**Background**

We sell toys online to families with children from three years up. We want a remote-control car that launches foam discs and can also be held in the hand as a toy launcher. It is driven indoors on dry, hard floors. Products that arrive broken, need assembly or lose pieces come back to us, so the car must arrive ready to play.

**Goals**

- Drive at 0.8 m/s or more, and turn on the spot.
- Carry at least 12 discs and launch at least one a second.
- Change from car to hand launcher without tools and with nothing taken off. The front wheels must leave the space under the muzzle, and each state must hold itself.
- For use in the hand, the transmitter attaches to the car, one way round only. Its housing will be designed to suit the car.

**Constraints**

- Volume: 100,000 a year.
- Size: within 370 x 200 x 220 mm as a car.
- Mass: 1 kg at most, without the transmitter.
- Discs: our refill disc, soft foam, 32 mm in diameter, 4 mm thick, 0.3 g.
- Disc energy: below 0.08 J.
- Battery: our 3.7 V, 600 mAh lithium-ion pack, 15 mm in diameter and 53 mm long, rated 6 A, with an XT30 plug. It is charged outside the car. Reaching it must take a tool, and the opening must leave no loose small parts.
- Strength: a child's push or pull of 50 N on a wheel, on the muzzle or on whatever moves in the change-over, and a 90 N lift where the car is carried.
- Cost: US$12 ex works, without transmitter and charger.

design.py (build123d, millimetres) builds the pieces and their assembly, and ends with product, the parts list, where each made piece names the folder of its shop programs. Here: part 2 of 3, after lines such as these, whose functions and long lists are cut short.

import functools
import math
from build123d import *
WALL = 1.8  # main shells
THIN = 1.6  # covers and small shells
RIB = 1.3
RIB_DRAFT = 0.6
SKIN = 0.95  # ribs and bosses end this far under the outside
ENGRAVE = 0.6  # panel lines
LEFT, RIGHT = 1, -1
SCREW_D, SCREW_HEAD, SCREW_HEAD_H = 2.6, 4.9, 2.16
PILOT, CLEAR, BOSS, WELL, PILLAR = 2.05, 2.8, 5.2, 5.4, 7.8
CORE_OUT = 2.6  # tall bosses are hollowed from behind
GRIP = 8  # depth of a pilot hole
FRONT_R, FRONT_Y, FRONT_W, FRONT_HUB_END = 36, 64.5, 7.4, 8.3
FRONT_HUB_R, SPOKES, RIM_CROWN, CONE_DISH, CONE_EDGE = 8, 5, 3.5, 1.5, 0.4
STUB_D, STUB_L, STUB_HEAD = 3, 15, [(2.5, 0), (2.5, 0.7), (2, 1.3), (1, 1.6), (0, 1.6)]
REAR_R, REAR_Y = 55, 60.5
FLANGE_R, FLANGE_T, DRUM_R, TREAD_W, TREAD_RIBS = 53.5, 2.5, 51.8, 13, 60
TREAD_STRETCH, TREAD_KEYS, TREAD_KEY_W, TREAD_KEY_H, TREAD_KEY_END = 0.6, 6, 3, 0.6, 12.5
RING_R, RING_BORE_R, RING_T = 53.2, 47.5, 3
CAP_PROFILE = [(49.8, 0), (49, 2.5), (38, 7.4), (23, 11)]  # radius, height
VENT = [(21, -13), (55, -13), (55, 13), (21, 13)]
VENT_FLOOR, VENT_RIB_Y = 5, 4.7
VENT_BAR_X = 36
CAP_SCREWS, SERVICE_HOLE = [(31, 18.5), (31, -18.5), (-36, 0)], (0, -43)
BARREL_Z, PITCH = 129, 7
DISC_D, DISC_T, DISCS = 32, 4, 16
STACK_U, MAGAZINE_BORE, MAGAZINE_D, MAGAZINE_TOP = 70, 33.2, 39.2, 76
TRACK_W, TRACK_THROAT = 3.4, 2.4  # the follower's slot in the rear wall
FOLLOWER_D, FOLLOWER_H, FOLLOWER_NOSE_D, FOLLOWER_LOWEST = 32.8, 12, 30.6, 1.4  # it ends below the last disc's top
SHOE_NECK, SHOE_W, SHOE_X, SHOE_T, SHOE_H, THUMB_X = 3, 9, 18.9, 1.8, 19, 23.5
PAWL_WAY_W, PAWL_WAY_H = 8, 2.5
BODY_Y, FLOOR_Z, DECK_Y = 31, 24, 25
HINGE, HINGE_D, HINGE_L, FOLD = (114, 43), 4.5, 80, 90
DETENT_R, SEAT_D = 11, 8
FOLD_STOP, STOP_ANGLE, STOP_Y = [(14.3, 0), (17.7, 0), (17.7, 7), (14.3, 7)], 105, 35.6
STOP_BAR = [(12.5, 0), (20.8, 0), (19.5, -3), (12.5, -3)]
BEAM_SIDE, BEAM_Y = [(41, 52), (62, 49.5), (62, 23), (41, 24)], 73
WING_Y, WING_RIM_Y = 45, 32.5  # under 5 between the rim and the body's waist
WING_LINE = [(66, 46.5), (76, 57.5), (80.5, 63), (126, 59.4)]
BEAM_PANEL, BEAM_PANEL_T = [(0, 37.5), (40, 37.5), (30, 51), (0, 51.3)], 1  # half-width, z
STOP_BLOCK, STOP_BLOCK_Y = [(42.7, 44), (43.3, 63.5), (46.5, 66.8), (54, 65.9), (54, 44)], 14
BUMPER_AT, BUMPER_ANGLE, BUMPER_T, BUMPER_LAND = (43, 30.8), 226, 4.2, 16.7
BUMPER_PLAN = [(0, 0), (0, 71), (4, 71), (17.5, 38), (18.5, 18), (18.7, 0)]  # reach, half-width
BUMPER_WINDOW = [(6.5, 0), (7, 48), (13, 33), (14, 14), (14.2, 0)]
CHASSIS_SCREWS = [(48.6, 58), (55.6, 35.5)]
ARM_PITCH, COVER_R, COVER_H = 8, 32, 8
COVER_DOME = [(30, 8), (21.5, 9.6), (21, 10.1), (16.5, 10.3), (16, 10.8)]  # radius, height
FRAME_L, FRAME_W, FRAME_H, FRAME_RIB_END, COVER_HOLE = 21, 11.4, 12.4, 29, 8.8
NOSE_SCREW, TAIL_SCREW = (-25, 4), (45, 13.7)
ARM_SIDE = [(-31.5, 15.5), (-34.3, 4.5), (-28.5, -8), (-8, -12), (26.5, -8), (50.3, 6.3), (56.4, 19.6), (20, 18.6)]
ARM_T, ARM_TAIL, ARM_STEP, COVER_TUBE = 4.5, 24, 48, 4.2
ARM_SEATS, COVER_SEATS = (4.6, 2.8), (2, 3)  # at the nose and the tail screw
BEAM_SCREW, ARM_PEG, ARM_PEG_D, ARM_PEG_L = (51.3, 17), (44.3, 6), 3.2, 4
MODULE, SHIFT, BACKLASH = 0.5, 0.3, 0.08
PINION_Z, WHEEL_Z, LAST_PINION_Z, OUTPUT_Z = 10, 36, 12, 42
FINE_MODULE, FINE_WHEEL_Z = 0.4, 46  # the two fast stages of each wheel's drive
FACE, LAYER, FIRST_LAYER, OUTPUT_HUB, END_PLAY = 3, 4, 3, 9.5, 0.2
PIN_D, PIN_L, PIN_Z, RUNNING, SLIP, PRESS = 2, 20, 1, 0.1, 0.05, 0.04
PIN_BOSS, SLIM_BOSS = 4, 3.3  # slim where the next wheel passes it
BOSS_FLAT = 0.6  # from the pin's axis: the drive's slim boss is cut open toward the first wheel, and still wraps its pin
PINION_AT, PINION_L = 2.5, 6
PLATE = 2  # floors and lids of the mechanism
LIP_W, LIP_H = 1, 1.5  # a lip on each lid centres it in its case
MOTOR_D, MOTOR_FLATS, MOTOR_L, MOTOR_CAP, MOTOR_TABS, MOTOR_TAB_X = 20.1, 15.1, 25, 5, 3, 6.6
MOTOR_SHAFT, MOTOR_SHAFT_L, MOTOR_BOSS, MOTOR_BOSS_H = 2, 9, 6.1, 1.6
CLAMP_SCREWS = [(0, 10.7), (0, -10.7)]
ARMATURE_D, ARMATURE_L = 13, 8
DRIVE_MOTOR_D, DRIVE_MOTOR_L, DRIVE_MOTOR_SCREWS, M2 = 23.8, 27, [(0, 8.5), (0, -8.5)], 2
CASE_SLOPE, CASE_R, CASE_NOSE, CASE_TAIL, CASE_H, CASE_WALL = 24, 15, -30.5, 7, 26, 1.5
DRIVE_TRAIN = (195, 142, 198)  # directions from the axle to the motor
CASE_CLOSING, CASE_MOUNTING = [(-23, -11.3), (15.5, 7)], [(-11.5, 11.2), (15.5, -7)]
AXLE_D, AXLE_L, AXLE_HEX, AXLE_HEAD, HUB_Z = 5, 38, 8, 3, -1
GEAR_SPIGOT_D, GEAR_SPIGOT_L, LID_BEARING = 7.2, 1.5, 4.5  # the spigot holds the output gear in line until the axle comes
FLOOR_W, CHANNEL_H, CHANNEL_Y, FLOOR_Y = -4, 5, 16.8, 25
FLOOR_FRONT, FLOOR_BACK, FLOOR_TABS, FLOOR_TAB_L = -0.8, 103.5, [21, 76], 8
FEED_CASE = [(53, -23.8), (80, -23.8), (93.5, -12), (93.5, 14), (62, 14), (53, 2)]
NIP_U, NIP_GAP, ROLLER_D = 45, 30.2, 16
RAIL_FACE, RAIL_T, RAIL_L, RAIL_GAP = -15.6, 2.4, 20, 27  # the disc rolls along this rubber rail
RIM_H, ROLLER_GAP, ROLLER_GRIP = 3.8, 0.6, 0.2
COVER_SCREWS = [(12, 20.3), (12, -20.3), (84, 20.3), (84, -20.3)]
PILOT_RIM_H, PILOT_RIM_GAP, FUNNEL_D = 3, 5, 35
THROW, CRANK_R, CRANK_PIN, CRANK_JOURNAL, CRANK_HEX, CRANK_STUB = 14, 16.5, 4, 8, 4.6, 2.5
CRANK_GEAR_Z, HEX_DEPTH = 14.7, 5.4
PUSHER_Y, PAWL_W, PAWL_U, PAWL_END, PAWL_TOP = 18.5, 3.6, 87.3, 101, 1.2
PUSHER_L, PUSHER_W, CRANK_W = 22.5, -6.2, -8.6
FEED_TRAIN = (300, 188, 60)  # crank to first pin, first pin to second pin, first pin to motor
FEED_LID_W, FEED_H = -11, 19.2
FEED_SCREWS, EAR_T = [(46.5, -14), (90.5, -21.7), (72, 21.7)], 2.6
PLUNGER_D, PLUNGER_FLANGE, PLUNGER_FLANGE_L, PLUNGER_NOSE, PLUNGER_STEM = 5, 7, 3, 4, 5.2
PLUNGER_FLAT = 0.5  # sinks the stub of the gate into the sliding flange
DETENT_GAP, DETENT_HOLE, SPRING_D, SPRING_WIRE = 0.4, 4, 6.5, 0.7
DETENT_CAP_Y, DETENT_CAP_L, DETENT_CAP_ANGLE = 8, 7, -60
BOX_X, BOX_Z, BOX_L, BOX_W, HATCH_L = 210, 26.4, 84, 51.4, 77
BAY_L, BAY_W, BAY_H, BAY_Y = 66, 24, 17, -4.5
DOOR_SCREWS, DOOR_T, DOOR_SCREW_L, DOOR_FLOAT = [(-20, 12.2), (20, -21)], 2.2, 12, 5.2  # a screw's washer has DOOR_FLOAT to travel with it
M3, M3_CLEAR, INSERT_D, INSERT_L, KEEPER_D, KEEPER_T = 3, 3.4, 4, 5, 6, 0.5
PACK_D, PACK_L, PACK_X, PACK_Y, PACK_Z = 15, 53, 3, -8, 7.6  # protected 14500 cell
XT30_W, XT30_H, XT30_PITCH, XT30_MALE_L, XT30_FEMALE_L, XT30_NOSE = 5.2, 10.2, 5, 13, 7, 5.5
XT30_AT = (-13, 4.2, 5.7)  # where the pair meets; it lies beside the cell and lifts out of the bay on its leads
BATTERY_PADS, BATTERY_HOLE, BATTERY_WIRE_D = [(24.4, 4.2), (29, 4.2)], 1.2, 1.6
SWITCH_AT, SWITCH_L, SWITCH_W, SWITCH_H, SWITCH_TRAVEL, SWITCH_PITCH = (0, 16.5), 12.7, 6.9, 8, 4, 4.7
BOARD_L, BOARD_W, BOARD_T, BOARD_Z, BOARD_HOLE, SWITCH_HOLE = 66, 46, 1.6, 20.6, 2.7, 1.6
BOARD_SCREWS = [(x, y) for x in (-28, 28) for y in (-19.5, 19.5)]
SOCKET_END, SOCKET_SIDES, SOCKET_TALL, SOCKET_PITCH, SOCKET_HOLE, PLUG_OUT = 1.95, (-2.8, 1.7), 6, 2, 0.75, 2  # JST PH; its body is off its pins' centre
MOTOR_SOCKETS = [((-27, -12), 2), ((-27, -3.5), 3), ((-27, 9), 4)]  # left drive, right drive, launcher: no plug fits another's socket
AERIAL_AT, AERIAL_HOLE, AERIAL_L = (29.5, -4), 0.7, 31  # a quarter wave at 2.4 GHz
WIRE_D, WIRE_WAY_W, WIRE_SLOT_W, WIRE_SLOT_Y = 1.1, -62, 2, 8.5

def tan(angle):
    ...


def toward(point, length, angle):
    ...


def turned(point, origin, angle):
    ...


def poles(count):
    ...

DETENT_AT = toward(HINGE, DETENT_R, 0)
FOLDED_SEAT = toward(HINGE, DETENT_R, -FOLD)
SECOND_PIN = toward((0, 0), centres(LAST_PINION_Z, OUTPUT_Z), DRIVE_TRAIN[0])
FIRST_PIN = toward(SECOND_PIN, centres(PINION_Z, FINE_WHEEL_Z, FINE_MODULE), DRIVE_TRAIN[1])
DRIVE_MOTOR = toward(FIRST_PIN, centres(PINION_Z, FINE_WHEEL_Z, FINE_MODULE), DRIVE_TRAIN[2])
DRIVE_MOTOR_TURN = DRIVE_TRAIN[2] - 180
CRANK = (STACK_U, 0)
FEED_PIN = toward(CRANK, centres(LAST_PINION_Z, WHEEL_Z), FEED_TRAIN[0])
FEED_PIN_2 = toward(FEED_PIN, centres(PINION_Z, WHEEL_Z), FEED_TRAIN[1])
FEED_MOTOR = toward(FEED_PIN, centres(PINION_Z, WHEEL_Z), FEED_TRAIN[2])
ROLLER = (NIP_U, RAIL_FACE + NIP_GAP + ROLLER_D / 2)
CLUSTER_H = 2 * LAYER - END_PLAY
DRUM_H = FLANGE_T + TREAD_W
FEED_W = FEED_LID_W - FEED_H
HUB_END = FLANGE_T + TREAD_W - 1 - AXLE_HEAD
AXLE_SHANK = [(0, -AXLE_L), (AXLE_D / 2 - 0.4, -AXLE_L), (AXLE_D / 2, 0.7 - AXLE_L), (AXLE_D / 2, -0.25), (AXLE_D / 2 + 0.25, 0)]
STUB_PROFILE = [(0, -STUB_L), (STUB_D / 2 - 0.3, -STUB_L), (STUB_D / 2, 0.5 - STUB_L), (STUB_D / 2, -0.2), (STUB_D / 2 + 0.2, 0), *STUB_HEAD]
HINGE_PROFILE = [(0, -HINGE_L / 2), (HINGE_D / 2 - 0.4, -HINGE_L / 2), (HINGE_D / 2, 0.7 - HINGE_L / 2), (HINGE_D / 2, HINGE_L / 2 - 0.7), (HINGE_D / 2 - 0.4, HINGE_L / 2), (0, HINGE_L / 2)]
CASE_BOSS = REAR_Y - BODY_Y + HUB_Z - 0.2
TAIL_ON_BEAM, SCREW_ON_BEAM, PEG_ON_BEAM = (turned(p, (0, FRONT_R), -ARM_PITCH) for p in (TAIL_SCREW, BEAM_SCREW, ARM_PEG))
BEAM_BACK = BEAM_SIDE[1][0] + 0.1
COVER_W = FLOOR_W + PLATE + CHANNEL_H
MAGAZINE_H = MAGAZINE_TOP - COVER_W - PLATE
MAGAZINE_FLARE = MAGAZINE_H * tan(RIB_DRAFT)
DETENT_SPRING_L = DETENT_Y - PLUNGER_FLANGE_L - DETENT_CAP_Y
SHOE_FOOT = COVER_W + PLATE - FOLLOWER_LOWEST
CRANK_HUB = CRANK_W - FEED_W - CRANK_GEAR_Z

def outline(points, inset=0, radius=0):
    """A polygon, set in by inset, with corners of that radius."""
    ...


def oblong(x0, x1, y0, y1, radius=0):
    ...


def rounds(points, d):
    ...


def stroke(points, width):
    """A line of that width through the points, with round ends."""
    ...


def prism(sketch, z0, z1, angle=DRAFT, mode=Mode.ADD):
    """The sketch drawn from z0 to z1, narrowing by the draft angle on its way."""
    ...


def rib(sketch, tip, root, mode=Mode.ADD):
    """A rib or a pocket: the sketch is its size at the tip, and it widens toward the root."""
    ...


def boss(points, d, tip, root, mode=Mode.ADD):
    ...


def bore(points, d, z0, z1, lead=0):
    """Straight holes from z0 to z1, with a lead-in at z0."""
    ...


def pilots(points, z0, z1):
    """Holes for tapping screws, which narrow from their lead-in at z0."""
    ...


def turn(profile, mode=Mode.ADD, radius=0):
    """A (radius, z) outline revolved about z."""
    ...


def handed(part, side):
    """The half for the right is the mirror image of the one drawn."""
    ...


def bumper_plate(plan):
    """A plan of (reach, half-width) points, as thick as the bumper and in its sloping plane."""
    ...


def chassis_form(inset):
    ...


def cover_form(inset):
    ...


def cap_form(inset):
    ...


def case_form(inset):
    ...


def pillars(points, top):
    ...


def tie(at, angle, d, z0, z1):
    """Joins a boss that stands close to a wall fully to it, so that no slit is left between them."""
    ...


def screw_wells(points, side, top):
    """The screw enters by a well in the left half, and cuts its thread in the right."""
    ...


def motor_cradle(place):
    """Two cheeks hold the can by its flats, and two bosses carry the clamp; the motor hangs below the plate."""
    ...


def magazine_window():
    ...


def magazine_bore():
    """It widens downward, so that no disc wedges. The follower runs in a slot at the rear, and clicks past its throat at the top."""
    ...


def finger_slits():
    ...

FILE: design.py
def make_magazine():
    foot, top, throat = MAGAZINE_D / 2, MAGAZINE_BORE / 2, TRACK_THROAT / 2
    ears = [(u - STACK_U, y) for u, y in COVER_SCREWS[2:]]
    mouth = [(throat, MAGAZINE_H - 1.1), (throat + 0.7, MAGAZINE_H)]
    with BuildPart() as tube:
        turn([(0, 0), (foot, 0), (foot - MAGAZINE_FLARE, MAGAZINE_H), (top + 0.7, MAGAZINE_H), (top, MAGAZINE_H - 1.1), (0, MAGAZINE_H - 1.1)])
        for at in ears:
            prism(stroke([(0, 0), at], BOSS + 1.2), 0, PLATE)
        add(magazine_bore(), mode=Mode.SUBTRACT)
        extrude(Plane.YZ * outline([*mouth, *((-y, z) for y, z in mouth[::-1])]), foot + 1, mode=Mode.SUBTRACT)
        add(finger_slits(), mode=Mode.SUBTRACT)
        add(magazine_window(), mode=Mode.SUBTRACT)
        bore(ears, CLEAR, 0, PLATE)
    return tube.part


def follower_form(inset):
    r, nose, way = FOLLOWER_D / 2 - inset, FOLLOWER_NOSE_D / 2 - inset, PAWL_WAY_W / 2 + inset
    with BuildPart() as form:
        turn([(0, inset), (nose - 0.1, inset), (nose, SHOE_FOOT + inset / 2), (r - 0.07, SHOE_FOOT + 1.8 + inset / 2), (r, FOLLOWER_H), (0, FOLLOWER_H)])
        prism(oblong(-FOLLOWER_D, FOLLOWER_D, -way, way), 0, PAWL_WAY_H + inset, 10, Mode.SUBTRACT)  # the pawl passes under it when the magazine is empty
    return form.part


def make_follower():
    """A weight on the stack. Its shoe grips the magazine's rear wall, so that it can't tip, and lands on the channel cover; a thumb lifts it by the shoe."""
    with BuildPart() as shoe:
        prism(oblong(SHOE_X - 1, SHOE_X + SHOE_T, -SHOE_W / 2, SHOE_W / 2), SHOE_H, SHOE_FOOT, RIB_DRAFT)
        prism(oblong(SHOE_X - 1, THUMB_X, -SHOE_W / 2, SHOE_W / 2), SHOE_H, SHOE_H - SHOE_T, RIB_DRAFT)
        for end in (0, SHOE_H):
            rib(oblong(0, SHOE_X, -SHOE_W, SHOE_W), FOLLOWER_H, end, Mode.SUBTRACT)
    with BuildPart() as cup:
        add(follower_form(0))
        prism(oblong(FOLLOWER_NOSE_D / 2 - 1, SHOE_X + 1, -SHOE_NECK / 2, SHOE_NECK / 2), FOLLOWER_H, SHOE_FOOT, RIB_DRAFT)
        add(shoe.part)
        add(follower_form(WALL), mode=Mode.SUBTRACT)
    return cup.part


def make_disc():
    with BuildPart() as disc:
        Cylinder(DISC_D / 2, DISC_T, align=(Align.CENTER, Align.CENTER, Align.MIN))
    return disc.part


# ---------------------------------------------------------------- folding chassis
@functools.cache
def chassis_notch():
    with BuildPart() as notch:
        prism(oblong(BEAM_BACK, 150, 10, 80), 0, WING_RIM_Y, RIB_DRAFT)
    return notch.part


def chassis_half(side):
    seats, face = [DETENT_AT, FOLDED_SEAT], BODY_Y + DETENT_GAP
    with BuildPart() as fittings:
        pillars(CHASSIS_SCREWS[:1], STOP_BLOCK_Y)
        pillars(CHASSIS_SCREWS[1:], BEAM_Y)
        rib(oblong(CHASSIS_SCREWS[1][0], BEAM_BACK - 1, CHASSIS_SCREWS[1][1] - 3.6, CHASSIS_SCREWS[1][1] + 3.6), 0, BEAM_Y)
        for at, depth, angles in ((TAIL_ON_BEAM, GRIP, [180]), (SCREW_ON_BEAM, GRIP - 2, [90, -37, 200]), (PEG_ON_BEAM, ARM_PEG_L + 0.5, [180, -37])):
            boss([at], BOSS, BEAM_Y - depth, BEAM_Y)
            for angle in angles:
                tie(at, angle, BOSS, BEAM_Y - depth, BEAM_Y)
        add(chassis_form(SKIN), mode=Mode.INTERSECT)
    with BuildSketch() as track:  # the plunger rides on it from seat to seat
        with BuildLine():
            CenterArc(HINGE, DETENT_R, 0, -FOLD)
        trace(line_width=1.8)
    with BuildPart() as line:
        prism(stroke(WING_LINE, 1), WING_RIM_Y + 5, WING_Y + 1, 0)
        add(chassis_form(ENGRAVE), mode=Mode.SUBTRACT)
    with BuildPart() as panel:
        prism(oblong(BEAM_SIDE[0][0] - BEAM_PANEL_T, BEAM_SIDE[0][0] + RIB, BEAM_PANEL[0][1], BEAM_PANEL[-1][1]), 0, BEAM_Y / 1.5, RIB_DRAFT)
        extrude(Plane.ZY * outline(BEAM_PANEL), BEAM_BACK, both=True, mode=Mode.INTERSECT)
    with BuildPart() as half:
        add(chassis_form(0))
        add(line.part, mode=Mode.SUBTRACT)
        add(panel.part)
        add(bumper_plate(BUMPER_PLAN))
        add(bumper_plate(BUMPER_WINDOW), mode=Mode.SUBTRACT)
        prism(oblong(0, BUMPER_AT[0], 0, BUMPER_LAND), 0, BEAM_Y, -RIB_DRAFT, Mode.SUBTRACT)  # a land for the gate
        add(chassis_form(WALL), mode=Mode.SUBTRACT)
        add(fittings.part)
        add(chassis_notch(), mode=Mode.SUBTRACT)
        boss([HINGE], HINGE_D + 2 * THIN, BODY_Y + 0.2, WING_Y - 1)
        boss(seats, SEAT_D, face, WING_Y - 1)
        rib(track.sketch, face, WING_Y - 1)
        rib(Location(HINGE, STOP_ANGLE - FOLD) * outline(STOP_BAR), face, WING_Y - 1)
        rib(stroke([DETENT_AT, HINGE, FOLDED_SEAT], RIB), face + 1, WING_Y - 1)
        boss(seats, DETENT_HOLE - 0.24, WING_Y - WALL - 0.5, face, Mode.SUBTRACT)
        bore([HINGE], HINGE_D + (SLIP if side == LEFT else -PRESS), BODY_Y + 0.2, WING_Y - THIN, 0.4)  # the left half slips off once its screws are out
        pilots([TAIL_ON_BEAM], BEAM_Y, BEAM_Y - GRIP)
        pilots([SCREW_ON_BEAM], BEAM_Y, BEAM_Y - GRIP + 2)
        bore([PEG_ON_BEAM], ARM_PEG_D + RUNNING, BEAM_Y, BEAM_Y - ARM_PEG_L - 0.5, 0.3)
        screw_wells(CHASSIS_SCREWS, side, BEAM_Y)
    return handed(half.part, side)


def make_chassis_left():
    return chassis_half(LEFT)


def make_chassis_right():
    return chassis_half(RIGHT)


def arm(side):
    """Two screws and a peg hold its solid tail on the beam's end."""
    with BuildSketch() as pocket:
        add(outline(ARM_SIDE, THIN, 0.6))
        add(oblong(-50, ARM_TAIL, -30, 30), mode=Mode.INTERSECT)
    with BuildPart() as plate:
        prism(outline(ARM_SIDE, radius=1), 0, ARM_T)
        rib(pocket.sketch, PLATE, ARM_T, Mode.SUBTRACT)
        boss([(0, 0)], COVER_HOLE - 0.4, 7.5, PLATE)
        boss([NOSE_SCREW], BOSS, ARM_SEATS[0], PLATE)
        for ends in (((2, 1), (ARM_TAIL + 1, 6)), ((-3, 0.5), toward(NOSE_SCREW, 2, 0))):
            rib(stroke(ends, RIB), 3.8, PLATE)
        boss([TAIL_SCREW], PILLAR + 0.3, ARM_SEATS[1], ARM_T, Mode.SUBTRACT)
        rib(oblong(ARM_STEP, ARM_STEP + 20, 0, 30), ARM_SEATS[1], ARM_T, Mode.SUBTRACT)
        prism(rounds([ARM_PEG], ARM_PEG_D), 0, -ARM_PEG_L, RIB_DRAFT)
        chamfer(plate.edges().group_by(Axis.Z)[0], 0.4)
        pilots([NOSE_SCREW], ARM_SEATS[0], 0)
        bore([TAIL_SCREW, BEAM_SCREW], CLEAR, 0, ARM_T)
        bore([(0, 0)], STUB_D - PRESS, 0, 7.5, 0.3)
    return handed(plate.part, side)


def make_arm_left():
    return arm(LEFT)


def make_arm_right():
    return arm(RIGHT)


def arm_cover(side):
    with BuildPart() as fittings:
        boss([(0, 0)], COVER_HOLE + 2 * RIB, COVER_TUBE, FRAME_H)
        boss([NOSE_SCREW], PILLAR, ARM_SEATS[0], FRAME_H)
        boss([TAIL_SCREW], PILLAR, ARM_SEATS[1], FRAME_H)
        for angle, end in ((0, 0), (90, 14)):  # these back the arm's tail
            rib(stroke([toward(TAIL_SCREW, reach, angle) for reach in (-14, end)], 1.1), ARM_T, FRAME_H)
        add(cover_form(SKIN), mode=Mode.INTERSECT)
    with BuildPart() as cover:
        add(cover_form(0))
        prism(oblong(-FRAME_L / 2, FRAME_L / 2, -FRAME_W / 2, FRAME_W / 2, 0.4), COVER_DOME[-1][1] - 0.5, FRAME_H)
        prism(oblong(1.1 - FRAME_L / 2, FRAME_L / 2 - 1.1, 1.1 - FRAME_W / 2, FRAME_W / 2 - 1.1), COVER_DOME[-1][1], FRAME_H, 0, Mode.SUBTRACT)
        for y in (FRAME_W / 2 - 0.6, 0.6 - FRAME_W / 2):
            with BuildSketch(Plane.XZ.offset(-y)):
                Polygon((FRAME_L / 2 - 0.6, COVER_H - 0.5), (FRAME_L / 2 - 0.6, FRAME_H - 0.1), (FRAME_RIB_END, COVER_H + 1.6), (FRAME_RIB_END, COVER_H - 0.5), align=None)
            extrude(amount=0.5, both=True)
        add(cover_form(THIN), mode=Mode.SUBTRACT)
        add(fittings.part)
        boss([(0, 0)], COVER_HOLE, COVER_TUBE, FRAME_H, Mode.SUBTRACT)
        for at, seat, thick in zip((NOSE_SCREW, TAIL_SCREW), ARM_SEATS, COVER_SEATS):
            boss([at], WELL, seat + thick, FRAME_H, Mode.SUBTRACT)
            bore([at], CLEAR, seat, seat + thick)
    return handed(cover.part, side)


def make_arm_cover_left():
    return arm_cover(LEFT)


def make_arm_cover_right():
    return arm_cover(RIGHT)


def make_front_rim():
    r, mid, hub = FRONT_R, RIM_CROWN, FRONT_HUB_R
    with BuildPart() as rim:
        with BuildSketch(Plane.XZ) as section:
            Polygon((r - 2, 0), (r - 0.1, 0), (r, mid), (r - 0.1, FRONT_W), (r - 1.9, FRONT_W), (r - 2.05, mid), align=None)
            fillet([v for v in section.vertices() if v.X > r - 1 and v.Y != mid], 1)
        revolve(axis=Axis.Z)
        collar = [(hub - 1.9, 2), (hub - 1.8, -1), (hub - 1.4, -1.5), (hub - 0.5, -1.5), (hub - 0.06, -1), (hub, mid)]  # seats the cone
        turn([(STUB_D / 2, 1), (2.9, 1), (3, 2), *collar, (3.1, mid), (3, FRONT_HUB_END), (STUB_D / 2, FRONT_HUB_END)])
        with BuildSketch() as spokes:
            with PolarLocations((r + 1) / 2, SPOKES, 27):
                Rectangle(r - 4, 1.5)
        prism(spokes.sketch, mid, FRONT_W - 0.6, RIB_DRAFT)
        bore([(0, 0)], STUB_D + 0.2, 1, FRONT_HUB_END, 0.3)
    return rim.part


def make_front_cone():
    r, hub = FRONT_R - 2.2, FRONT_HUB_R + 0.05
    with BuildPart() as cone:
        turn([(hub, CONE_EDGE + CONE_DISH), (r, CONE_EDGE), (r, CONE_EDGE + THIN), (hub, CONE_EDGE + THIN + CONE_DISH)])
    return cone.part


def make_stub_pin():
    with BuildPart() as pin:  # knurled at its tip
        turn(STUB_PROFILE)
    return pin.part


def make_hinge_pin():
    with BuildPart() as pin:  # knurled where it sits in the right wing
        turn(HINGE_PROFILE)
    return pin.part


def make_plunger():
    with BuildPart() as plunger:
        with BuildSketch(Plane.XZ):
            with BuildLine():
                r, neck = PLUNGER_D / 2, PLUNGER_NOSE - PLUNGER_D / 2
                end = -PLUNGER_FLANGE_L - PLUNGER_STEM  # the stem pilots the spring
                flange = [(r - 0.15, -PLUNGER_FLANGE_L), (PLUNGER_FLANGE / 2, -PLUNGER_FLANGE_L), (PLUNGER_FLANGE / 2 - 0.05, 0), (r, 0)]
                Polyline((0, PLUNGER_NOSE), (0, 2), (1.1, 2), (1.22, end), (r - 0.25, end), *flange, (r, neck))
                RadiusArc((r, neck), (0, PLUNGER_NOSE), -r)
            make_face()
        revolve(axis=Axis.Z)
        rib(oblong(-PLUNGER_D, PLUNGER_D, -PLUNGER_FLANGE, PLUNGER_FLAT - PLUNGER_FLANGE / 2), -PLUNGER_FLANGE_L, 0, Mode.SUBTRACT)
    return plunger.part


def make_detent_spring():
    with BuildPart() as spring:
        prism(rounds([(0, 0)], SPRING_D), 0, DETENT_SPRING_L, 0)
        bore([(0, 0)], SPRING_D - 2 * SPRING_WIRE, 0, DETENT_SPRING_L)
    return spring.part


def make_detent_cap():
    """Shuts plunger and spring into their half of the body."""
    stem = SPRING_D - 2 * SPRING_WIRE - 0.3
    with BuildSketch() as plan:
        Circle(PLUNGER_FLANGE / 2 + RIB)
        add(stroke([(0, 0), (DETENT_CAP_L, 0)], BOSS + 0.2))
    with BuildPart() as cap:
        prism(plan.sketch, 0, -PLATE)
        prism(rounds([(0, 0)], stem), 0, 5, 2)
        chamfer(cap.edges().group_by(Axis.Z)[-1], 0.5)
        boss([(0, 0)], 2, 3.5, -PLATE, Mode.SUBTRACT)
        bore([(DETENT_CAP_L, 0)], CLEAR, 0, -PLATE)
    return cap.part


# ---------------------------------------------------------------- rear wheel
def tread_keys(mode):
    with BuildSketch() as keys:
        with PolarLocations(DRUM_R + TREAD_KEY_H - 0.8, TREAD_KEYS):
            Rectangle(1.6, TREAD_KEY_W)
    rib(keys.sketch, TREAD_KEY_END, FLANGE_T, mode)


def make_wheel_core():
    lean, web, lip = 0.16, DRUM_H - THIN, RING_BORE_R - 0.4
    flange = [(DRUM_R - 1.5, 0), (FLANGE_R - 0.5, 0), (FLANGE_R, 0.5), (FLANGE_R - 0.05, FLANGE_T)]
    drum = [(DRUM_R, FLANGE_T), (DRUM_R - lean, DRUM_H - 0.5), (DRUM_R - lean - 0.5, DRUM_H)]
    pilot = [(lip, DRUM_H), (lip - 0.1, DRUM_H + THIN), (lip - 1.1, DRUM_H + THIN), (lip - 1.2, DRUM_H)]  # centres the ring
    hub = [(0, DRUM_H), (0, HUB_Z), (5, HUB_Z), (5.12, HUB_END - 2.5), (6.3, HUB_END - 1), (6.35, web)]
    with BuildSketch() as spokes:
        with PolarLocations(DRUM_R / 2 + 1.5, 6, 15):
            Rectangle(DRUM_R - 5, 1)
    with BuildPart() as ribs:  # deep at the hub, where a push on the tyre bends the wheel most
        rib(spokes.sketch, 1, web)
        turn([(0, 1.2), (6, 1.2), (32, web - 4.5), (DRUM_R, web - 4.5), (DRUM_R, web), (0, web)], Mode.INTERSECT)
    with BuildPart() as core:
        turn([*flange, *drum, *pilot, *hub, (DRUM_R - 1.7, web)])
        add(ribs.part)
        tread_keys(Mode.ADD)
        with BuildSketch() as pocket:
            RegularPolygon(AXLE_HEX / 2 + 0.03, 6, major_radius=False)
        rib(pocket.sketch, HUB_END, DRUM_H, Mode.SUBTRACT)
        bore([(0, 0)], AXLE_D - PRESS, HUB_END, HUB_Z, 0.4)
        bore(CAP_SCREWS, CLEAR, web, DRUM_H)
        bore([SERVICE_HOLE], WELL, web, DRUM_H)  # with the cap off, a driver reaches the body's screw behind the wheel
    return core.part


def make_tread():
    mid, seat = FLANGE_T + TREAD_W / 2, DRUM_R - TREAD_STRETCH
    with BuildPart() as tread:
        turn([(seat, FLANGE_T), (FLANGE_R, FLANGE_T), (REAR_R - 0.2, FLANGE_T + 2.4), (REAR_R, mid), (REAR_R - 0.2, DRUM_H - 2.4), (RING_R, DRUM_H), (seat - 0.16, DRUM_H)])
        with PolarLocations(REAR_R + 0.2, TREAD_RIBS, 180 / TREAD_RIBS):
            Box(2, 1.3, 2 * DRUM_H, mode=Mode.SUBTRACT)
        tread_keys(Mode.SUBTRACT)
    return tread.part


def make_wheel_ring():
    with BuildPart() as ring:
        turn([(RING_BORE_R, 0), (RING_R, 0), (RING_R - 0.1, RING_T), (RING_BORE_R + 0.05, RING_T)])
        fillet(ring.faces().sort_by(Axis.Z)[-1].outer_wire().edges(), 1.8)
    return ring.part


def make_wheel_cap():
    with BuildPart() as fittings:
        boss(CAP_SCREWS, BOSS, 0, CAP_PROFILE[-1][1])
        boss([(0, 0)], AXLE_HEX - 0.3, 0, CAP_PROFILE[-1][1])
        add(cap_form(SKIN), mode=Mode.INTERSECT)
    with BuildPart() as cap:
        add(cap_form(0))
        for y in (-VENT_RIB_Y, VENT_RIB_Y):
            with BuildPart(mode=Mode.PRIVATE) as fin:
                extrude(Plane.XZ.offset(-y) * outline([(VENT[0][0] - 1, VENT_FLOOR - 0.3), (42.5, VENT_FLOOR - 0.3), (37.5, 7.2), (22.5, 10.7), (VENT[0][0] - 1, 10.7)]), 2, both=True)
                prism(oblong(0, 50, y - 0.9, y + 0.9), VENT_FLOOR - 1, 12, 2, Mode.INTERSECT)
            add(fin.part)
        prism(oblong(VENT_BAR_X - 0.8, VENT_BAR_X + 0.8, VENT[0][1] - 1, VENT[-1][1] + 1), VENT_FLOOR - 0.3, VENT_FLOOR + 1.4, 2)
        add(cap_form(THIN), mode=Mode.SUBTRACT)
        add(fittings.part)
        boss(CAP_SCREWS, BOSS - 0.06, -RING_T, 0)
        boss([(0, 0)], AXLE_HEX - 0.38, -RING_T - 1, 0)  # presses the axle home
        pilots(CAP_SCREWS, -RING_T, 5.5)
        boss([(0, 0)], AXLE_HEX - 3, CAP_PROFILE[-1][1] - THIN, -RING_T - 1, Mode.SUBTRACT)
    return cap.part


def make_axle():
    with BuildPart() as axle:  # knurled where the output gear sits
        turn([*AXLE_SHANK, (0, 0)])
        with BuildSketch():
            RegularPolygon(AXLE_HEX / 2, 6, major_radius=False)
        extrude(amount=AXLE_HEAD)
    return axle.part


# ---------------------------------------------------------------- gears
@functools.cache
def teeth(count, module=MODULE):
    """Involute teeth of 20 degrees, one of them on +x; pinions are shifted out and wheels in."""
    shift, addendum = (SHIFT, 0.9) if count < 17 else (-SHIFT, 1.05)
    pitch, angle = module * count / 2, math.radians(20)
    base, tip, root = pitch * math.cos(angle), pitch + module * (addendum + shift), pitch - module * (1.25 - shift)

    def flank(r, way, k):
        roll = math.acos(min(base / r, 1))
        half = (math.pi / 2 + 2 * shift * math.tan(angle)) / count - BACKLASH / 4 / pitch + math.tan(angle) - angle - math.tan(roll) + roll
        return toward((0, 0), r, 360 * k / count + way * math.degrees(half))

    radii, edges = (base, (2 * base + tip) / 3, tip), []
    for k in range(count):
        edges += [
            Edge.make_line(flank(root, -1, k), flank(base, -1, k)),
            Edge.make_three_point_arc(*(flank(r, -1, k) for r in radii)),
            Edge.make_line(flank(tip, -1, k), flank(tip, 1, k)),
            Edge.make_three_point_arc(*(flank(r, 1, k) for r in radii[::-1])),
            Edge.make_line(flank(base, 1, k), flank(root, 1, k)),
            Edge.make_line(flank(root, 1, k), flank(root, -1, k + 1)),
        ]
    return Face(Wire(edges))


def motor_pinion(module):
    with BuildPart() as gear:
        extrude(teeth(PINION_Z, module), PINION_L)
        bore([(0, 0)], MOTOR_SHAFT - PRESS, 0, PINION_L, 0.2)  # the shaft's knurl bites into this bore
    return gear.part


def make_pinion():
    return motor_pinion(MODULE)


def make_drive_pinion():
    return motor_pinion(FINE_MODULE)


def cluster(wheel, pinion):
    with BuildPart() as gear:
        extrude(wheel, FACE)
        prism(pinion, FACE, CLUSTER_H, 0)
        bore([(0, 0)], PIN_D + RUNNING, 0, CLUSTER_H, 0.2)
    return gear.part


def make_first_gear():
    return cluster(teeth(WHEEL_Z), teeth(PINION_Z))


def make_second_gear():
    return cluster(teeth(WHEEL_Z), teeth(LAST_PINION_Z))


def make_drive_first_gear():
    return cluster(teeth(FINE_WHEEL_Z, FINE_MODULE), teeth(PINION_Z, FINE_MODULE))


def make_drive_second_gear():
    return cluster(teeth(FINE_WHEEL_Z, FINE_MODULE), teeth(LAST_PINION_Z))


def make_output_gear():
    with BuildPart() as gear:
        extrude(teeth(OUTPUT_Z), FACE + 0.5)
        boss([(0, 0)], AXLE_D + 4.4, OUTPUT_HUB, FACE + 0.5)
        bore([(0, 0)], AXLE_D - 2 * PRESS, OUTPUT_HUB, 0, 0.5)
        bore([(0, 0)], GEAR_SPIGOT_D + 0.4, 0, GEAR_SPIGOT_L, 0.3)
    return gear.part


def make_crank_gear():
    """It runs on journals of its own in the case and the lid, and carries the crank in a hexagon."""
    with BuildSketch() as socket:
        RegularPolygon((CRANK_HEX - PRESS) / 2, 6, major_radius=False, rotation=30)
    with BuildSketch() as recess:
        Circle(6.7)
        Circle(CRANK_JOURNAL / 2 + 0.2, mode=Mode.SUBTRACT)
    with BuildPart() as gear:
        extrude(teeth(WHEEL_Z), LAYER)
        rib(recess.sketch, LAYER / 2, LAYER, Mode.SUBTRACT)
        prism(rounds([(0, 0)], CRANK_JOURNAL), LAYER, CRANK_HUB, 0)
        prism(rounds([(0, 0)], CRANK_STUB), 0, -LAYER, 0)
        chamfer([*gear.edges().group_by(Axis.Z)[0], *gear.edges().group_by(Axis.Z)[-1]], 0.3)
        prism(socket.sketch, CRANK_HUB, CRANK_HUB - HEX_DEPTH, 0, Mode.SUBTRACT)
        prism(rounds([(0, 0)], CRANK_HEX + 1.2), CRANK_HUB, CRANK_HUB - 0.8, 45, Mode.SUBTRACT)
    return gear.part

# ---------------------------------------------------------------- trailing gear case
def make_gear_case():
    output_top, screws = FIRST_LAYER + 2 * LAYER + OUTPUT_HUB, CASE_CLOSING + CASE_MOUNTING
    with BuildPart() as fittings:
        boss(screws, BOSS, PLATE, CASE_H)
        for at, angle in zip(screws, (270, 40, 90, -40)):
            tie(at, angle, BOSS, PLATE, CASE_H)
        boss([FIRST_PIN], PIN_BOSS, FIRST_LAYER + CLUSTER_H + END_PLAY, CASE_H)
        boss([SECOND_PIN], PIN_BOSS, FIRST_LAYER + LAYER + CLUSTER_H + END_PLAY, CASE_H)
        boss([(0, 0)], AXLE_D + 3.2, output_top + END_PLAY, CASE_H)
        add(case_form(SKIN), mode=Mode.INTERSECT)
    with BuildPart() as case:
        add(case_form(0))
        add(case_form(CASE_WALL), mode=Mode.SUBTRACT)
        add(fittings.part)
        boss([(0, 0)], AXLE_D + 3.6, CASE_BOSS, CASE_H)
        bore([(0, 0)], AXLE_D + RUNNING, CASE_BOSS, output_top, 0.4)
        for at, z in ((FIRST_PIN, FIRST_LAYER + CLUSTER_H + END_PLAY), (SECOND_PIN, FIRST_LAYER + LAYER + CLUSTER_H + END_PLAY)):
            boss([at], PIN_D + SLIP, PIN_Z + PIN_L + 0.3, z, Mode.SUBTRACT)
            bore([at], PIN_D + 0.2, z, z + 0.4, 0.3)
        pilots(screws[:1], PLATE, PLATE + GRIP)
        pilots(screws[1:], PLATE, PLATE + 18)
    return case.part


def make_gear_case_lid():
    seat, inside = FIRST_LAYER + 2 * LAYER + GEAR_SPIGOT_L - END_PLAY, CASE_R - CASE_WALL - SLIP / 2
    motor_screws = [turned(p, DRIVE_MOTOR, DRIVE_MOTOR_TURN) for p in DRIVE_MOTOR_SCREWS]
    with BuildSketch() as free:  # where no wheel or boss stands at the wall
        for room in (oblong(-60, CASE_NOSE - 3, -20, 20), oblong(-2, CASE_TAIL, -20, 20), oblong(CASE_TAIL + 5, 30, -3.5, 3.5)):
            add(room)
    with BuildSketch() as lip:
        add(stroke([(CASE_NOSE, 0), (CASE_TAIL, 0)], 2 * inside))
        add(stroke([(CASE_NOSE, 0), (CASE_TAIL, 0)], 2 * (inside - LIP_W)), mode=Mode.SUBTRACT)
        add(free.sketch, mode=Mode.INTERSECT)
    with BuildPart() as lid:
        prism(stroke([(CASE_NOSE, 0), (CASE_TAIL, 0)], 2 * CASE_R), PLATE, 0)
        prism(lip.sketch, PLATE, PLATE + LIP_H, 3)
        boss([FIRST_PIN], PIN_BOSS, FIRST_LAYER - END_PLAY, PLATE)
        boss([SECOND_PIN], SLIM_BOSS, FIRST_LAYER + LAYER - END_PLAY, PLATE)
        rib(Location(SECOND_PIN, DRIVE_TRAIN[1]) * oblong(BOSS_FLAT, SLIM_BOSS, -SLIM_BOSS, SLIM_BOSS), PLATE, FIRST_LAYER + LAYER, Mode.SUBTRACT)
        boss([(0, 0)], GEAR_SPIGOT_D, seat, PLATE)
        bore([DRIVE_MOTOR], MOTOR_BOSS + SLIP, 0, PLATE, 0.3)
        bore(motor_screws, M2 + 0.3, 0, PLATE)
        bore([FIRST_PIN], PIN_D + SLIP, FIRST_LAYER - END_PLAY, PIN_Z, 0.2)
        bore([SECOND_PIN], PIN_D + SLIP, FIRST_LAYER + LAYER - END_PLAY, PIN_Z, 0.2)
        bore([(0, 0)], AXLE_D + RUNNING, seat, LID_BEARING, 0.3)
        boss([(0, 0)], AXLE_D + 0.3, LID_BEARING, 0, Mode.SUBTRACT)
        bore(CASE_CLOSING + CASE_MOUNTING, CLEAR, 0, PLATE)
    return lid.part


def make_motor_clamp():
    with BuildSketch() as bar:
        add(stroke(CLAMP_SCREWS, BOSS + 0.2))
        Circle(4.8)
    with BuildPart() as clamp:
        prism(bar.sketch, 0, PLATE)
        bore([(0, 0)], MOTOR_BOSS + 0.2, PLATE, 0, 0.3)
        bore(CLAMP_SCREWS, CLEAR, 0, PLATE)
    return clamp.part


# ---------------------------------------------------------------- launcher mechanism
def make_launch_floor():
    top, stroke_front = FLOOR_W + PLATE, PAWL_U - 2 * THROW
    with BuildSketch() as plan:
        add(oblong(FLOOR_FRONT, FLOOR_BACK, -FLOOR_Y, FLOOR_Y, 3))
        add(oblong(NIP_U - 14.5, NIP_U + 14.5, 0, ROLLER[1] + 8, 3))
        with Locations(*[(u, 0) for u in FLOOR_TABS]):
            Rectangle(FLOOR_TAB_L, 2 * (FLOOR_Y + 4.5))
        chamfer([v for v in plan.vertices() if abs(v.Y) == FLOOR_Y + 4.5], 0.8)
    with BuildSketch() as guides:
        add(stroke([(-30, 0), (STACK_U, 0)], 2 * (CHANNEL_Y + RIB)))
        add(stroke([(-30, 0), (STACK_U, 0)], 2 * CHANNEL_Y), mode=Mode.SUBTRACT)
        for gap in (
            oblong(-60, FLOOR_FRONT + 0.5, -30, 30), oblong(NIP_U - 7.5, NIP_U + 7.5, 0, 30), oblong(NIP_U - RAIL_GAP / 2, NIP_U + RAIL_GAP / 2, -30, 0),
            oblong(STACK_U, FLOOR_BACK, -PAWL_W / 2 - 0.8, PAWL_W / 2 + 0.8),
        ):
            add(gap, mode=Mode.SUBTRACT)
        add(oblong(NIP_U - RAIL_L / 2 + 1, NIP_U + RAIL_L / 2 - 1, RAIL_FACE - RAIL_T - 0.05 - THIN, RAIL_FACE - RAIL_T - 0.05))  # backs the rail
    with BuildPart() as floor:
        prism(plan.sketch, FLOOR_W, top, 0)
        rib(guides.sketch, COVER_W, top)
        boss(COVER_SCREWS, BOSS, COVER_W, top)
        boss(FEED_SCREWS, BOSS, FEED_LID_W + PLATE, FLOOR_W)
        for y in (PUSHER_Y + 0.2, -PUSHER_Y - 0.2 - RIB):
            rib(oblong(56, PAWL_END, y, y + RIB), PUSHER_W, FLOOR_W)
        motor_cradle(Location((*ROLLER, FLOOR_W), 90))
        prism(oblong(stroke_front - 0.6, PAWL_END + 0.6, -PAWL_W / 2 - 0.2, PAWL_W / 2 + 0.2), FLOOR_W, top, 0, Mode.SUBTRACT)
        pilots(COVER_SCREWS, COVER_W, FLOOR_W)
        pilots(FEED_SCREWS, FEED_LID_W + PLATE, top - 1)
    return floor.part


def make_channel_cover():
    top, seat = COVER_W + PLATE, MAGAZINE_D + 0.2
    with BuildSketch() as rim:  # locates the front of the magazine's foot
        add(rounds([CRANK], seat + 2 * THIN))
        add(rounds([CRANK], seat), mode=Mode.SUBTRACT)
        add(oblong(0, STACK_U + 5, -FLOOR_Y, FLOOR_Y), mode=Mode.INTERSECT)
        add(oblong(0, STACK_U, -PILOT_RIM_GAP / 2, PILOT_RIM_GAP / 2), mode=Mode.SUBTRACT)  # room for the stub of the magazine's gate
    with BuildPart() as cover:
        prism(oblong(FLOOR_FRONT + 1.5, STACK_U + 22, 0.8 - FLOOR_Y, FLOOR_Y - 0.8, 3), COVER_W, top)
        prism(rounds([ROLLER], 10), COVER_W, top)
        rib(rim.sketch, top + PILOT_RIM_H, top)
        prism(rounds([CRANK], FUNNEL_D), top, top - 1.4, 27, Mode.SUBTRACT)
        bore([CRANK], 2 * CHANNEL_Y, COVER_W, top)
        bore([ROLLER], 5.8, COVER_W, top)
        bore(COVER_SCREWS, CLEAR, COVER_W, top)
    return cover.part


def make_roller():
    r, hub, height = ROLLER_D / 2, 2.5, 6.5
    rim = [(r - 0.3, 0), (r, 0.3), (r - 0.05, RIM_H - 0.3), (r - 0.35, RIM_H), (r - 2, RIM_H)]
    with BuildPart() as roller:  # soft, so that it grips both the shaft and the foam
        turn([(0, 0), *rim, (r - 2.1, 1.8), (hub + 0.1, 1.8), (hub, height), (0, height)])
        bore([(0, 0)], MOTOR_SHAFT - ROLLER_GRIP, 0, height, 0.3)
    return roller.part


def make_rail():
    """The roller presses the disc on it, and the disc rolls off at half the roller's speed, spinning. Its ends hook behind the channel's wall."""
    face, end, hook = RAIL_L / 2, RAIL_GAP / 2 - 0.15, -CHANNEL_Y - RIB - 0.15
    half = [(face, RAIL_FACE), (end, -CHANNEL_Y - 0.3), (end, hook), (end + 3, hook), (end + 3, hook - 1.8), (face + 1, hook - 1.8), (face - 0.5, RAIL_FACE - RAIL_T)]
    with BuildPart() as rail:
        prism(outline([*half, *((-u, y) for u, y in half[::-1])]), 0, CHANNEL_H - 0.1, RIB_DRAFT)
    return rail.part


def make_pusher():
    top, yoke, front = PUSHER_W + PLATE, STACK_U + THROW, PAWL_END - PUSHER_L
    edge = [(front, PUSHER_Y - 6), (front + 4.3, PUSHER_Y), (PAWL_END, PUSHER_Y)]  # the front corners clear the roller's motor
    with BuildPart() as pawl:
        extrude(Plane.XZ * outline([(PAWL_U, top), (PAWL_U, PAWL_TOP), (PAWL_END - 6, PAWL_TOP), (PAWL_END, FLOOR_W + PLATE - 0.1), (PAWL_END, top)]), PAWL_W, both=True)
        prism(oblong(PAWL_U, PAWL_END, -PAWL_W / 2, PAWL_W / 2), top, PAWL_TOP, RIB_DRAFT, Mode.INTERSECT)
    with BuildPart() as pusher:
        prism(outline([(u, -y) for u, y in edge] + edge[::-1], radius=1.5), PUSHER_W, top, 0)
        add(pawl.part)
        prism(stroke([(yoke, -THROW - 0.3), (yoke, THROW + 0.3)], CRANK_PIN + 0.25), PUSHER_W, top, 0, Mode.SUBTRACT)
    return pusher.part


def make_crank():
    tip = CRANK_W - HEX_DEPTH + 0.3
    with BuildSketch() as hexagon:
        RegularPolygon(CRANK_HEX / 2, 6, major_radius=False, rotation=30)
    with BuildPart() as crank:
        prism(rounds([(0, 0)], 2 * CRANK_R), CRANK_W, CRANK_W + PLATE)
        prism(rounds([(THROW, 0)], CRANK_PIN), CRANK_W + PLATE, FLOOR_W - 0.4, 0)
        prism(hexagon.sketch, CRANK_W, tip, 0)
        chamfer([*crank.edges().group_by(Axis.Z)[0], *crank.edges().group_by(Axis.Z)[-1]], 0.4)
        boss([(0, 0)], 2, tip + THIN, CRANK_W + PLATE, Mode.SUBTRACT)
    return crank.part


def feed_ears():
    with BuildSketch() as ears:
        for at, root in zip(FEED_SCREWS, ((56, -14), (84, -14), (72, 11))):
            add(stroke([at, root], 6.6))
    return ears.sketch


def make_feed_case():
    crank_seat = CRANK_GEAR_Z - END_PLAY
    with BuildPart() as case:
        rib(outline(FEED_CASE, radius=7), 0, FEED_H)
        prism(feed_ears(), FEED_H, FEED_H - EAR_T)
        rib(outline(FEED_CASE, CASE_WALL, 5.5), PLATE, FEED_H, Mode.SUBTRACT)
        boss([FEED_PIN], PIN_BOSS, FIRST_LAYER - END_PLAY, PLATE)
        boss([FEED_PIN_2], SLIM_BOSS, FIRST_LAYER + LAYER - END_PLAY, PLATE)
        boss([CRANK], 4.2, crank_seat, PLATE)
        motor_cradle(Pos(*FEED_MOTOR))
        bore([FEED_PIN], PIN_D + SLIP, FIRST_LAYER - END_PLAY, PIN_Z, 0.2)
        bore([FEED_PIN_2], PIN_D + SLIP, FIRST_LAYER + LAYER - END_PLAY, PIN_Z, 0.2)
        bore([CRANK], CRANK_STUB + RUNNING, crank_seat, crank_seat - LAYER - 0.5, 0.2)
        boss([CRANK], 2, crank_seat - LAYER - 0.5 - RIB, 0, Mode.SUBTRACT)
        bore(FEED_SCREWS, CLEAR, FEED_H - EAR_T, FEED_H)
    return case.part


def make_feed_lid():
    with BuildSketch() as plan:
        add(outline(FEED_CASE, -0.2, 7.2))
        add(feed_ears())
        add(oblong(56, 94, -PUSHER_Y, PUSHER_Y, 1))
    with BuildSketch() as lip:
        add(outline(FEED_CASE, CASE_WALL + SLIP / 2 - (FEED_H - PLATE) * tan(RIB_DRAFT), 5.6))
        add(outline(FEED_CASE, CASE_WALL + LIP_W, 4.6), mode=Mode.SUBTRACT)
    with BuildPart() as lid:
        prism(plan.sketch, 0, PLATE, 0)
        prism(lip.sketch, 0, -LIP_H, 3)
        for y in (PUSHER_Y - 0.1 - RIB, 0.1 - PUSHER_Y):  # the pusher slides on these
            rib(oblong(57.2, 93, y, y + RIB), PUSHER_W - FEED_LID_W - 0.15, PLATE)
        second_top = FIRST_LAYER + LAYER + CLUSTER_H + END_PLAY - FEED_H
        boss([FEED_PIN_2], PIN_BOSS, second_top, 0)
        bore([FEED_PIN], PIN_D + SLIP, 0, PLATE, 0.3)
        bore([FEED_PIN_2], PIN_D + SLIP, second_top, PLATE, 0.3)
        bore([CRANK], CRANK_JOURNAL + RUNNING, 0, PLATE, 0.3)
        bore(FEED_SCREWS, CLEAR, 0, PLATE)
    return lid.part


# ---------------------------------------------------------------- battery box and receiver
def box_rooms(grow):
    """The battery bay and the well in which a finger reaches the switch, with walls as thick as grow."""
    near, far = BAY_Y - BAY_W / 2, BAY_Y + BAY_W / 2
    with BuildPart() as rooms:
        prism(oblong(-BAY_L / 2 - grow, BAY_L / 2 + grow, near - grow, far + grow, 1 + grow), 0, BAY_H + grow, RIB_DRAFT)
        prism(oblong(SWITCH_AT[0] - 11 - grow, SWITCH_AT[0] + 11 + grow, far + THIN - 1.6 * grow, SWITCH_AT[1] + 6.5 + grow, 1 + grow / 2), 0, BOARD_Z - SWITCH_H - THIN - 0.2 + grow, RIB_DRAFT)
    return rooms.part


def make_battery_box():
    near, far, rib_foot = BAY_Y - BAY_W / 2 - 0.5, BAY_Y + BAY_W / 2 + 0.5, PACK_Z + 1.9  # the battery's lead lies under the ribs
    x, y, z = XT30_AT
    with BuildPart() as saddles:
        for at in (x - 5, x + 8):
            rib(oblong(at, at + RIB, near, far), rib_foot, BAY_H + 0.5)
        rib(oblong(PACK_X + 15, PACK_X + 15 + RIB, near, PACK_Y + PACK_D / 2 + 1.5), rib_foot, BAY_H + 0.5)
        with Locations((0, PACK_Y, PACK_Z)):
            Cylinder(PACK_D / 2 + 0.4, BAY_L, rotation=(0, 90, 0), mode=Mode.SUBTRACT)
        rib(oblong(x - 10, x + 15, y - XT30_W / 2 - 0.1, far + 1), z + XT30_H / 2 + 0.1, 0, Mode.SUBTRACT)
        for at in (PACK_X - PACK_L / 2 - 1.6, PACK_X + PACK_L / 2 + 0.5):  # end stops
            rib(oblong(at, at + 1.1, near, PACK_Y + PACK_D / 2), rib_foot, BAY_H + 0.5)
    with BuildPart() as box:
        prism(oblong(-BOX_L / 2, BOX_L / 2, -BOX_W / 2, BOX_W / 2, 1.5), 0, PLATE, 0)
        add(box_rooms(THIN))
        boss(BOARD_SCREWS, BOSS, BOARD_Z, PLATE)
        boss(DOOR_SCREWS, 2 * INSERT_D + 0.6, DOOR_FLOAT + INSERT_L + 1 + RIB, PLATE)
        add(box_rooms(0), mode=Mode.SUBTRACT)
        add(saddles.part)
        pilots(BOARD_SCREWS, BOARD_Z, BOARD_Z - GRIP)
        boss(BOARD_SCREWS, CORE_OUT, BOARD_Z - GRIP - RIB, 0, Mode.SUBTRACT)
        boss(DOOR_SCREWS, KEEPER_D + 0.3, DOOR_FLOAT, 0, Mode.SUBTRACT)
        bore(DOOR_SCREWS, INSERT_D, DOOR_FLOAT, DOOR_FLOAT + INSERT_L + 1)
        with Locations((*SWITCH_AT, BOARD_Z - SWITCH_H)):
            Box(SWITCH_TRAVEL + 5, 4, 6, mode=Mode.SUBTRACT)
        bore(BATTERY_PADS, BATTERY_WIRE_D + 0.6, BAY_H, BAY_H + THIN, 0.3)
    return box.part


def make_battery_door():
    with BuildSketch() as plan:
        add(oblong(-BAY_L / 2 - 1.5, BAY_L / 2 + 1.5, BAY_Y - BAY_W / 2 - 1.5, BAY_Y + BAY_W / 2 + 1.5, 2))
        for x, y in DOOR_SCREWS:
            add(stroke([(x, y), (x, BAY_Y)], 8.6))
    with BuildPart() as door:
        prism(plan.sketch, 0, -DOOR_T)
        for y in (BAY_Y - BAY_W / 2 + 0.2, BAY_Y + BAY_W / 2 - 1.2):  # pilots in the bay
            for way in (1, -1):
                prism(oblong(way * (BAY_L / 2 - 11), way * (BAY_L / 2 - 1.5), y, y + 1), 0, 1.5, 3)
        bore(DOOR_SCREWS, KEEPER_D + 0.4, 0, -KEEPER_T)  # undone, each screw hangs in the door by its washer
        bore(DOOR_SCREWS, M3_CLEAR, 0, -DOOR_T)
    return door.part


def make_receiver_board():
    with BuildPart() as board:
        prism(oblong(-BOARD_L / 2, BOARD_L / 2, -BOARD_W / 2, BOARD_W / 2), 0, BOARD_T, 0)
        bore(BOARD_SCREWS, BOARD_HOLE, 0, BOARD_T)
        bore([(SWITCH_AT[0] + k * SWITCH_PITCH, SWITCH_AT[1]) for k in (-1, 0, 1)], SWITCH_HOLE, 0, BOARD_T)
        bore([AERIAL_AT], AERIAL_HOLE, 0, BOARD_T)
        bore([(x, y + pole) for (x, y), count in MOTOR_SOCKETS for pole in poles(count)], SOCKET_HOLE, 0, BOARD_T)
        bore(BATTERY_PADS, BATTERY_HOLE, 0, BOARD_T)
    return board.part


# ---------------------------------------------------------------- bought parts
def motor_outline(inset):
    with BuildSketch() as shape:
        Circle(MOTOR_D / 2 - inset)
        Rectangle(MOTOR_D, MOTOR_FLATS - 2 * inset, mode=Mode.INTERSECT)
    return shape.sketch


def motor_ends(length):
    prism(rounds([(0, 0)], MOTOR_BOSS), MOTOR_BOSS_H, -length - MOTOR_TABS / 2, 0)
    bore([(0, 0)], MOTOR_SHAFT + 0.04, MOTOR_BOSS_H, -2.6)
    with Locations(*[(x, 0, -length - MOTOR_TABS / 2) for x in (-MOTOR_TAB_X, MOTOR_TAB_X)]):
        Box(0.4, 2, MOTOR_TABS)


def make_motor():
    with BuildPart() as motor:
        prism(motor_outline(0), 0, MOTOR_CAP - MOTOR_L, 0)
        fillet(motor.faces().sort_by(Axis.Z)[-1].edges(), 0.9)
        prism(motor_outline(0.5), MOTOR_CAP - MOTOR_L, -MOTOR_L, 0)
        motor_ends(MOTOR_L)
    return motor.part


def make_launch_motor():
    with BuildPart() as motor:
        add(make_motor())
        bore([(0, 0)], ARMATURE_D + 0.6, -2, -3 - ARMATURE_L)
    return motor.part


def make_drive_motor():
    with BuildPart() as motor:
        prism(rounds([(0, 0)], DRIVE_MOTOR_D), 0, MOTOR_CAP - DRIVE_MOTOR_L, 0)
        fillet(motor.faces().sort_by(Axis.Z)[-1].edges(), 0.9)
        prism(rounds([(0, 0)], DRIVE_MOTOR_D - 1), MOTOR_CAP - DRIVE_MOTOR_L, -DRIVE_MOTOR_L, 0)
        motor_ends(DRIVE_MOTOR_L)
        bore(DRIVE_MOTOR_SCREWS, M2, 0, -3)
    return motor.part


def make_motor_shaft():
    with BuildPart() as shaft:
        prism(rounds([(0, 0)], MOTOR_SHAFT), -2.5, MOTOR_SHAFT_L, 0)
        chamfer(shaft.edges().group_by(Axis.Z)[-1], 0.2)
    return shaft.part


def make_launch_rotor():
    with BuildPart() as rotor:  # its armature is the launcher's flywheel
        add(make_motor_shaft())
        prism(rounds([(0, 0)], ARMATURE_D), -2.5, -2.5 - ARMATURE_L, 0)
    return rotor.part


def make_motor_capacitor():
    with BuildPart() as capacitor:
        Cylinder(2.2, 1.2)
        fillet(capacitor.edges().filter_by(GeomType.CIRCLE), 0.4)
        Cylinder(0.25, 2 * MOTOR_TAB_X - 0.4, rotation=(0, 90, 0))
    return capacitor.part


def make_screw(length):
    r = SCREW_D / 2
    with BuildPart() as screw:
        turn([(0, -length), (0.25, -length), (r, 2.08 - length), (r, 0), (SCREW_HEAD / 2, 0), (SCREW_HEAD / 2, 1.25), (1.65, SCREW_HEAD_H), (0, SCREW_HEAD_H)])
        with Locations((0, 0, SCREW_HEAD_H)):
            for angle in (0, 90):
                Box(2.6, 0.6, 2.2, rotation=(0, 0, angle), mode=Mode.SUBTRACT)
    return screw.part


def make_machine_screw(d, length, head, high):
    with BuildPart() as screw:  # ISO 7045
        turn([(0, -length), (0.38 * d, -length), (d / 2, 0.12 * d - length), (d / 2, 0), (head / 2, 0), (head / 2, 0.45 * high), (0.29 * head, high), (0, high)])
        with Locations((0, 0, high)):
            for angle in (0, 90):
                Box(head / 2, head / 8, high, rotation=(0, 0, angle), mode=Mode.SUBTRACT)
    return screw.part


def make_insert():
    with BuildPart() as insert:
        prism(rounds([(0, 0)], INSERT_D), 0, -INSERT_L, 0)
        bore([(0, 0)], M3, 0, -INSERT_L)
    return insert.part


def make_keeper():
    with BuildPart() as washer:
        prism(rounds([(0, 0)], KEEPER_D), 0, KEEPER_T, 0)
        bore([(0, 0)], M3 - 0.04, 0, KEEPER_T)
    return washer.part


def make_pin(d, length):
    with BuildPart() as pin:
        prism(rounds([(0, 0)], d), 0, length, 0)
        chamfer(pin.edges().filter_by(GeomType.CIRCLE), d / 10)
    return pin.part


def make_battery():
    with BuildPart() as pack:
        Cylinder(PACK_D / 2, PACK_L, rotation=(0, 90, 0))
        fillet(pack.edges().filter_by(GeomType.CIRCLE), 0.8)
    return pack.part


def socket_outline(count):
    return oblong(*SOCKET_SIDES, poles(count)[-1] - SOCKET_END, poles(count)[0] + SOCKET_END)


def plug_outline(count, play):
    with BuildSketch() as shape:
        add(oblong(SOCKET_SIDES[0] + 0.65 + play / 2, SOCKET_SIDES[1] - 0.65 - play / 2, poles(count)[-1] - 1.4 + play / 2, poles(count)[0] + 1.4 - play / 2))
        add(oblong(0, SOCKET_SIDES[1], play / 2 - 0.6, 0.6 - play / 2))  # key
    return shape.sketch


def make_socket(count):
    with BuildPart() as socket:
        prism(socket_outline(count), 0, SOCKET_TALL, 0)
        prism(plug_outline(count, 0), 1.6, SOCKET_TALL, 0, Mode.SUBTRACT)
        with Locations(*[(0, pole, 0) for pole in poles(count)]):
            Box(0.5, 0.5, BOARD_T + 0.9, align=(Align.CENTER, Align.CENTER, Align.MAX))
    return socket.part


def make_plug(count):
    with BuildPart() as plug:
        prism(plug_outline(count, -0.02), 1.6, SOCKET_TALL + 1, 0)
        prism(socket_outline(count), SOCKET_TALL + 1, SOCKET_TALL + PLUG_OUT, 0)
    return plug.part


def xt30_outline(inset):
    x, y = XT30_H / 2, XT30_W / 2
    return outline([(-x, -y), (x - 1.5, -y), (x, 1.5 - y), (x, y - 1.5), (x - 1.5, y), (-x, y)], inset)  # two cut corners key it


def make_battery_socket():
    with BuildPart() as shroud:
        prism(xt30_outline(0), 0, -XT30_MALE_L, 0)
        prism(xt30_outline(0.6), 0, -XT30_NOSE - 0.2, 0, Mode.SUBTRACT)
    return shroud.part


def make_battery_plug():
    with BuildPart() as plug:
        prism(xt30_outline(0), 0, XT30_FEMALE_L, 0)
        prism(xt30_outline(0.59), 0, -XT30_NOSE, 0)
    return plug.part


def make_aerial():
    with BuildPart() as aerial:
        prism(rounds([(0, 0)], WIRE_D), 0, AERIAL_L, 0)
        prism(rounds([(0, 0)], AERIAL_HOLE - 0.2), 0, -BOARD_T - 0.8, 0)
    return aerial.part


def make_switch_body():
    with BuildPart() as body:
        prism(oblong(0.2 - SWITCH_L / 2, SWITCH_L / 2 - 0.2, 0.2 - SWITCH_W / 2, SWITCH_W / 2 - 0.2), 0, SWITCH_H, 0)
        prism(oblong(-SWITCH_L / 2, SWITCH_L / 2, -SWITCH_W / 2, SWITCH_W / 2), 0.8, SWITCH_H, 0)
        with Locations(*[(k * SWITCH_PITCH, 0, -1.2) for k in (-1, 0, 1)]):
            Box(1.2, 0.4, 4)
        with Locations((0, 0, SWITCH_H)):
            Box(4.2 + SWITCH_TRAVEL, 3.2, 2, mode=Mode.SUBTRACT)
    return body.part


def make_switch_lever():
    with BuildPart() as lever:
        prism(oblong(-2 - SWITCH_TRAVEL / 2, 2 - SWITCH_TRAVEL / 2, -1.5, 1.5), SWITCH_H - 0.95, SWITCH_H + 4, 0)
    return lever.part


# ---------------------------------------------------------------- places
SIDES = (LEFT, RIGHT)
CAR = Rot(0, 0, 90)  # the car faces -y, with its left side toward +x
SIDE, FLIP = Rot(90, 0, 0), Rot(180, 0, 0)
NOSE = CAR * Location((0, 0, BARREL_Z), (0, PITCH, 0))
BODY_SEAM, NOSE_SEAM = CAR * SIDE, NOSE * SIDE  # the halves lie on the centre plane
FEED = NOSE * Pos(0, 0, FEED_W)
BOX = CAR * Pos(BOX_X, 0, BOX_Z)


def across(at, y, side, frame=CAR):
    """A place in the side view, y off the centre plane, with z pointing outward."""
    return frame * Location((at[0], -side * y, at[1]), (90 * side, 0, 0))


def meshed(angle, count, mate, direction):
    """How far a gear is turned whose teeth enter the gaps of one at that angle; it stands in that direction."""
    return direction + 180 + 180 / mate - (angle - direction) * count / mate


SECOND_TURN = meshed(0, OUTPUT_Z, LAST_PINION_Z, DRIVE_TRAIN[0])
FIRST_TURN = meshed(SECOND_TURN, FINE_WHEEL_Z, PINION_Z, DRIVE_TRAIN[1])
PINION_TURN = meshed(FIRST_TURN, FINE_WHEEL_Z, PINION_Z, DRIVE_TRAIN[2])
FEED_TURNS = [meshed(0, WHEEL_Z, LAST_PINION_Z, FEED_TRAIN[0])]
for heading in (FEED_TRAIN[1], FEED_TRAIN[1] - 180, FEED_TRAIN[2]):
    FEED_TURNS.append(meshed(FEED_TURNS[-1], WHEEL_Z, PINION_Z, heading))
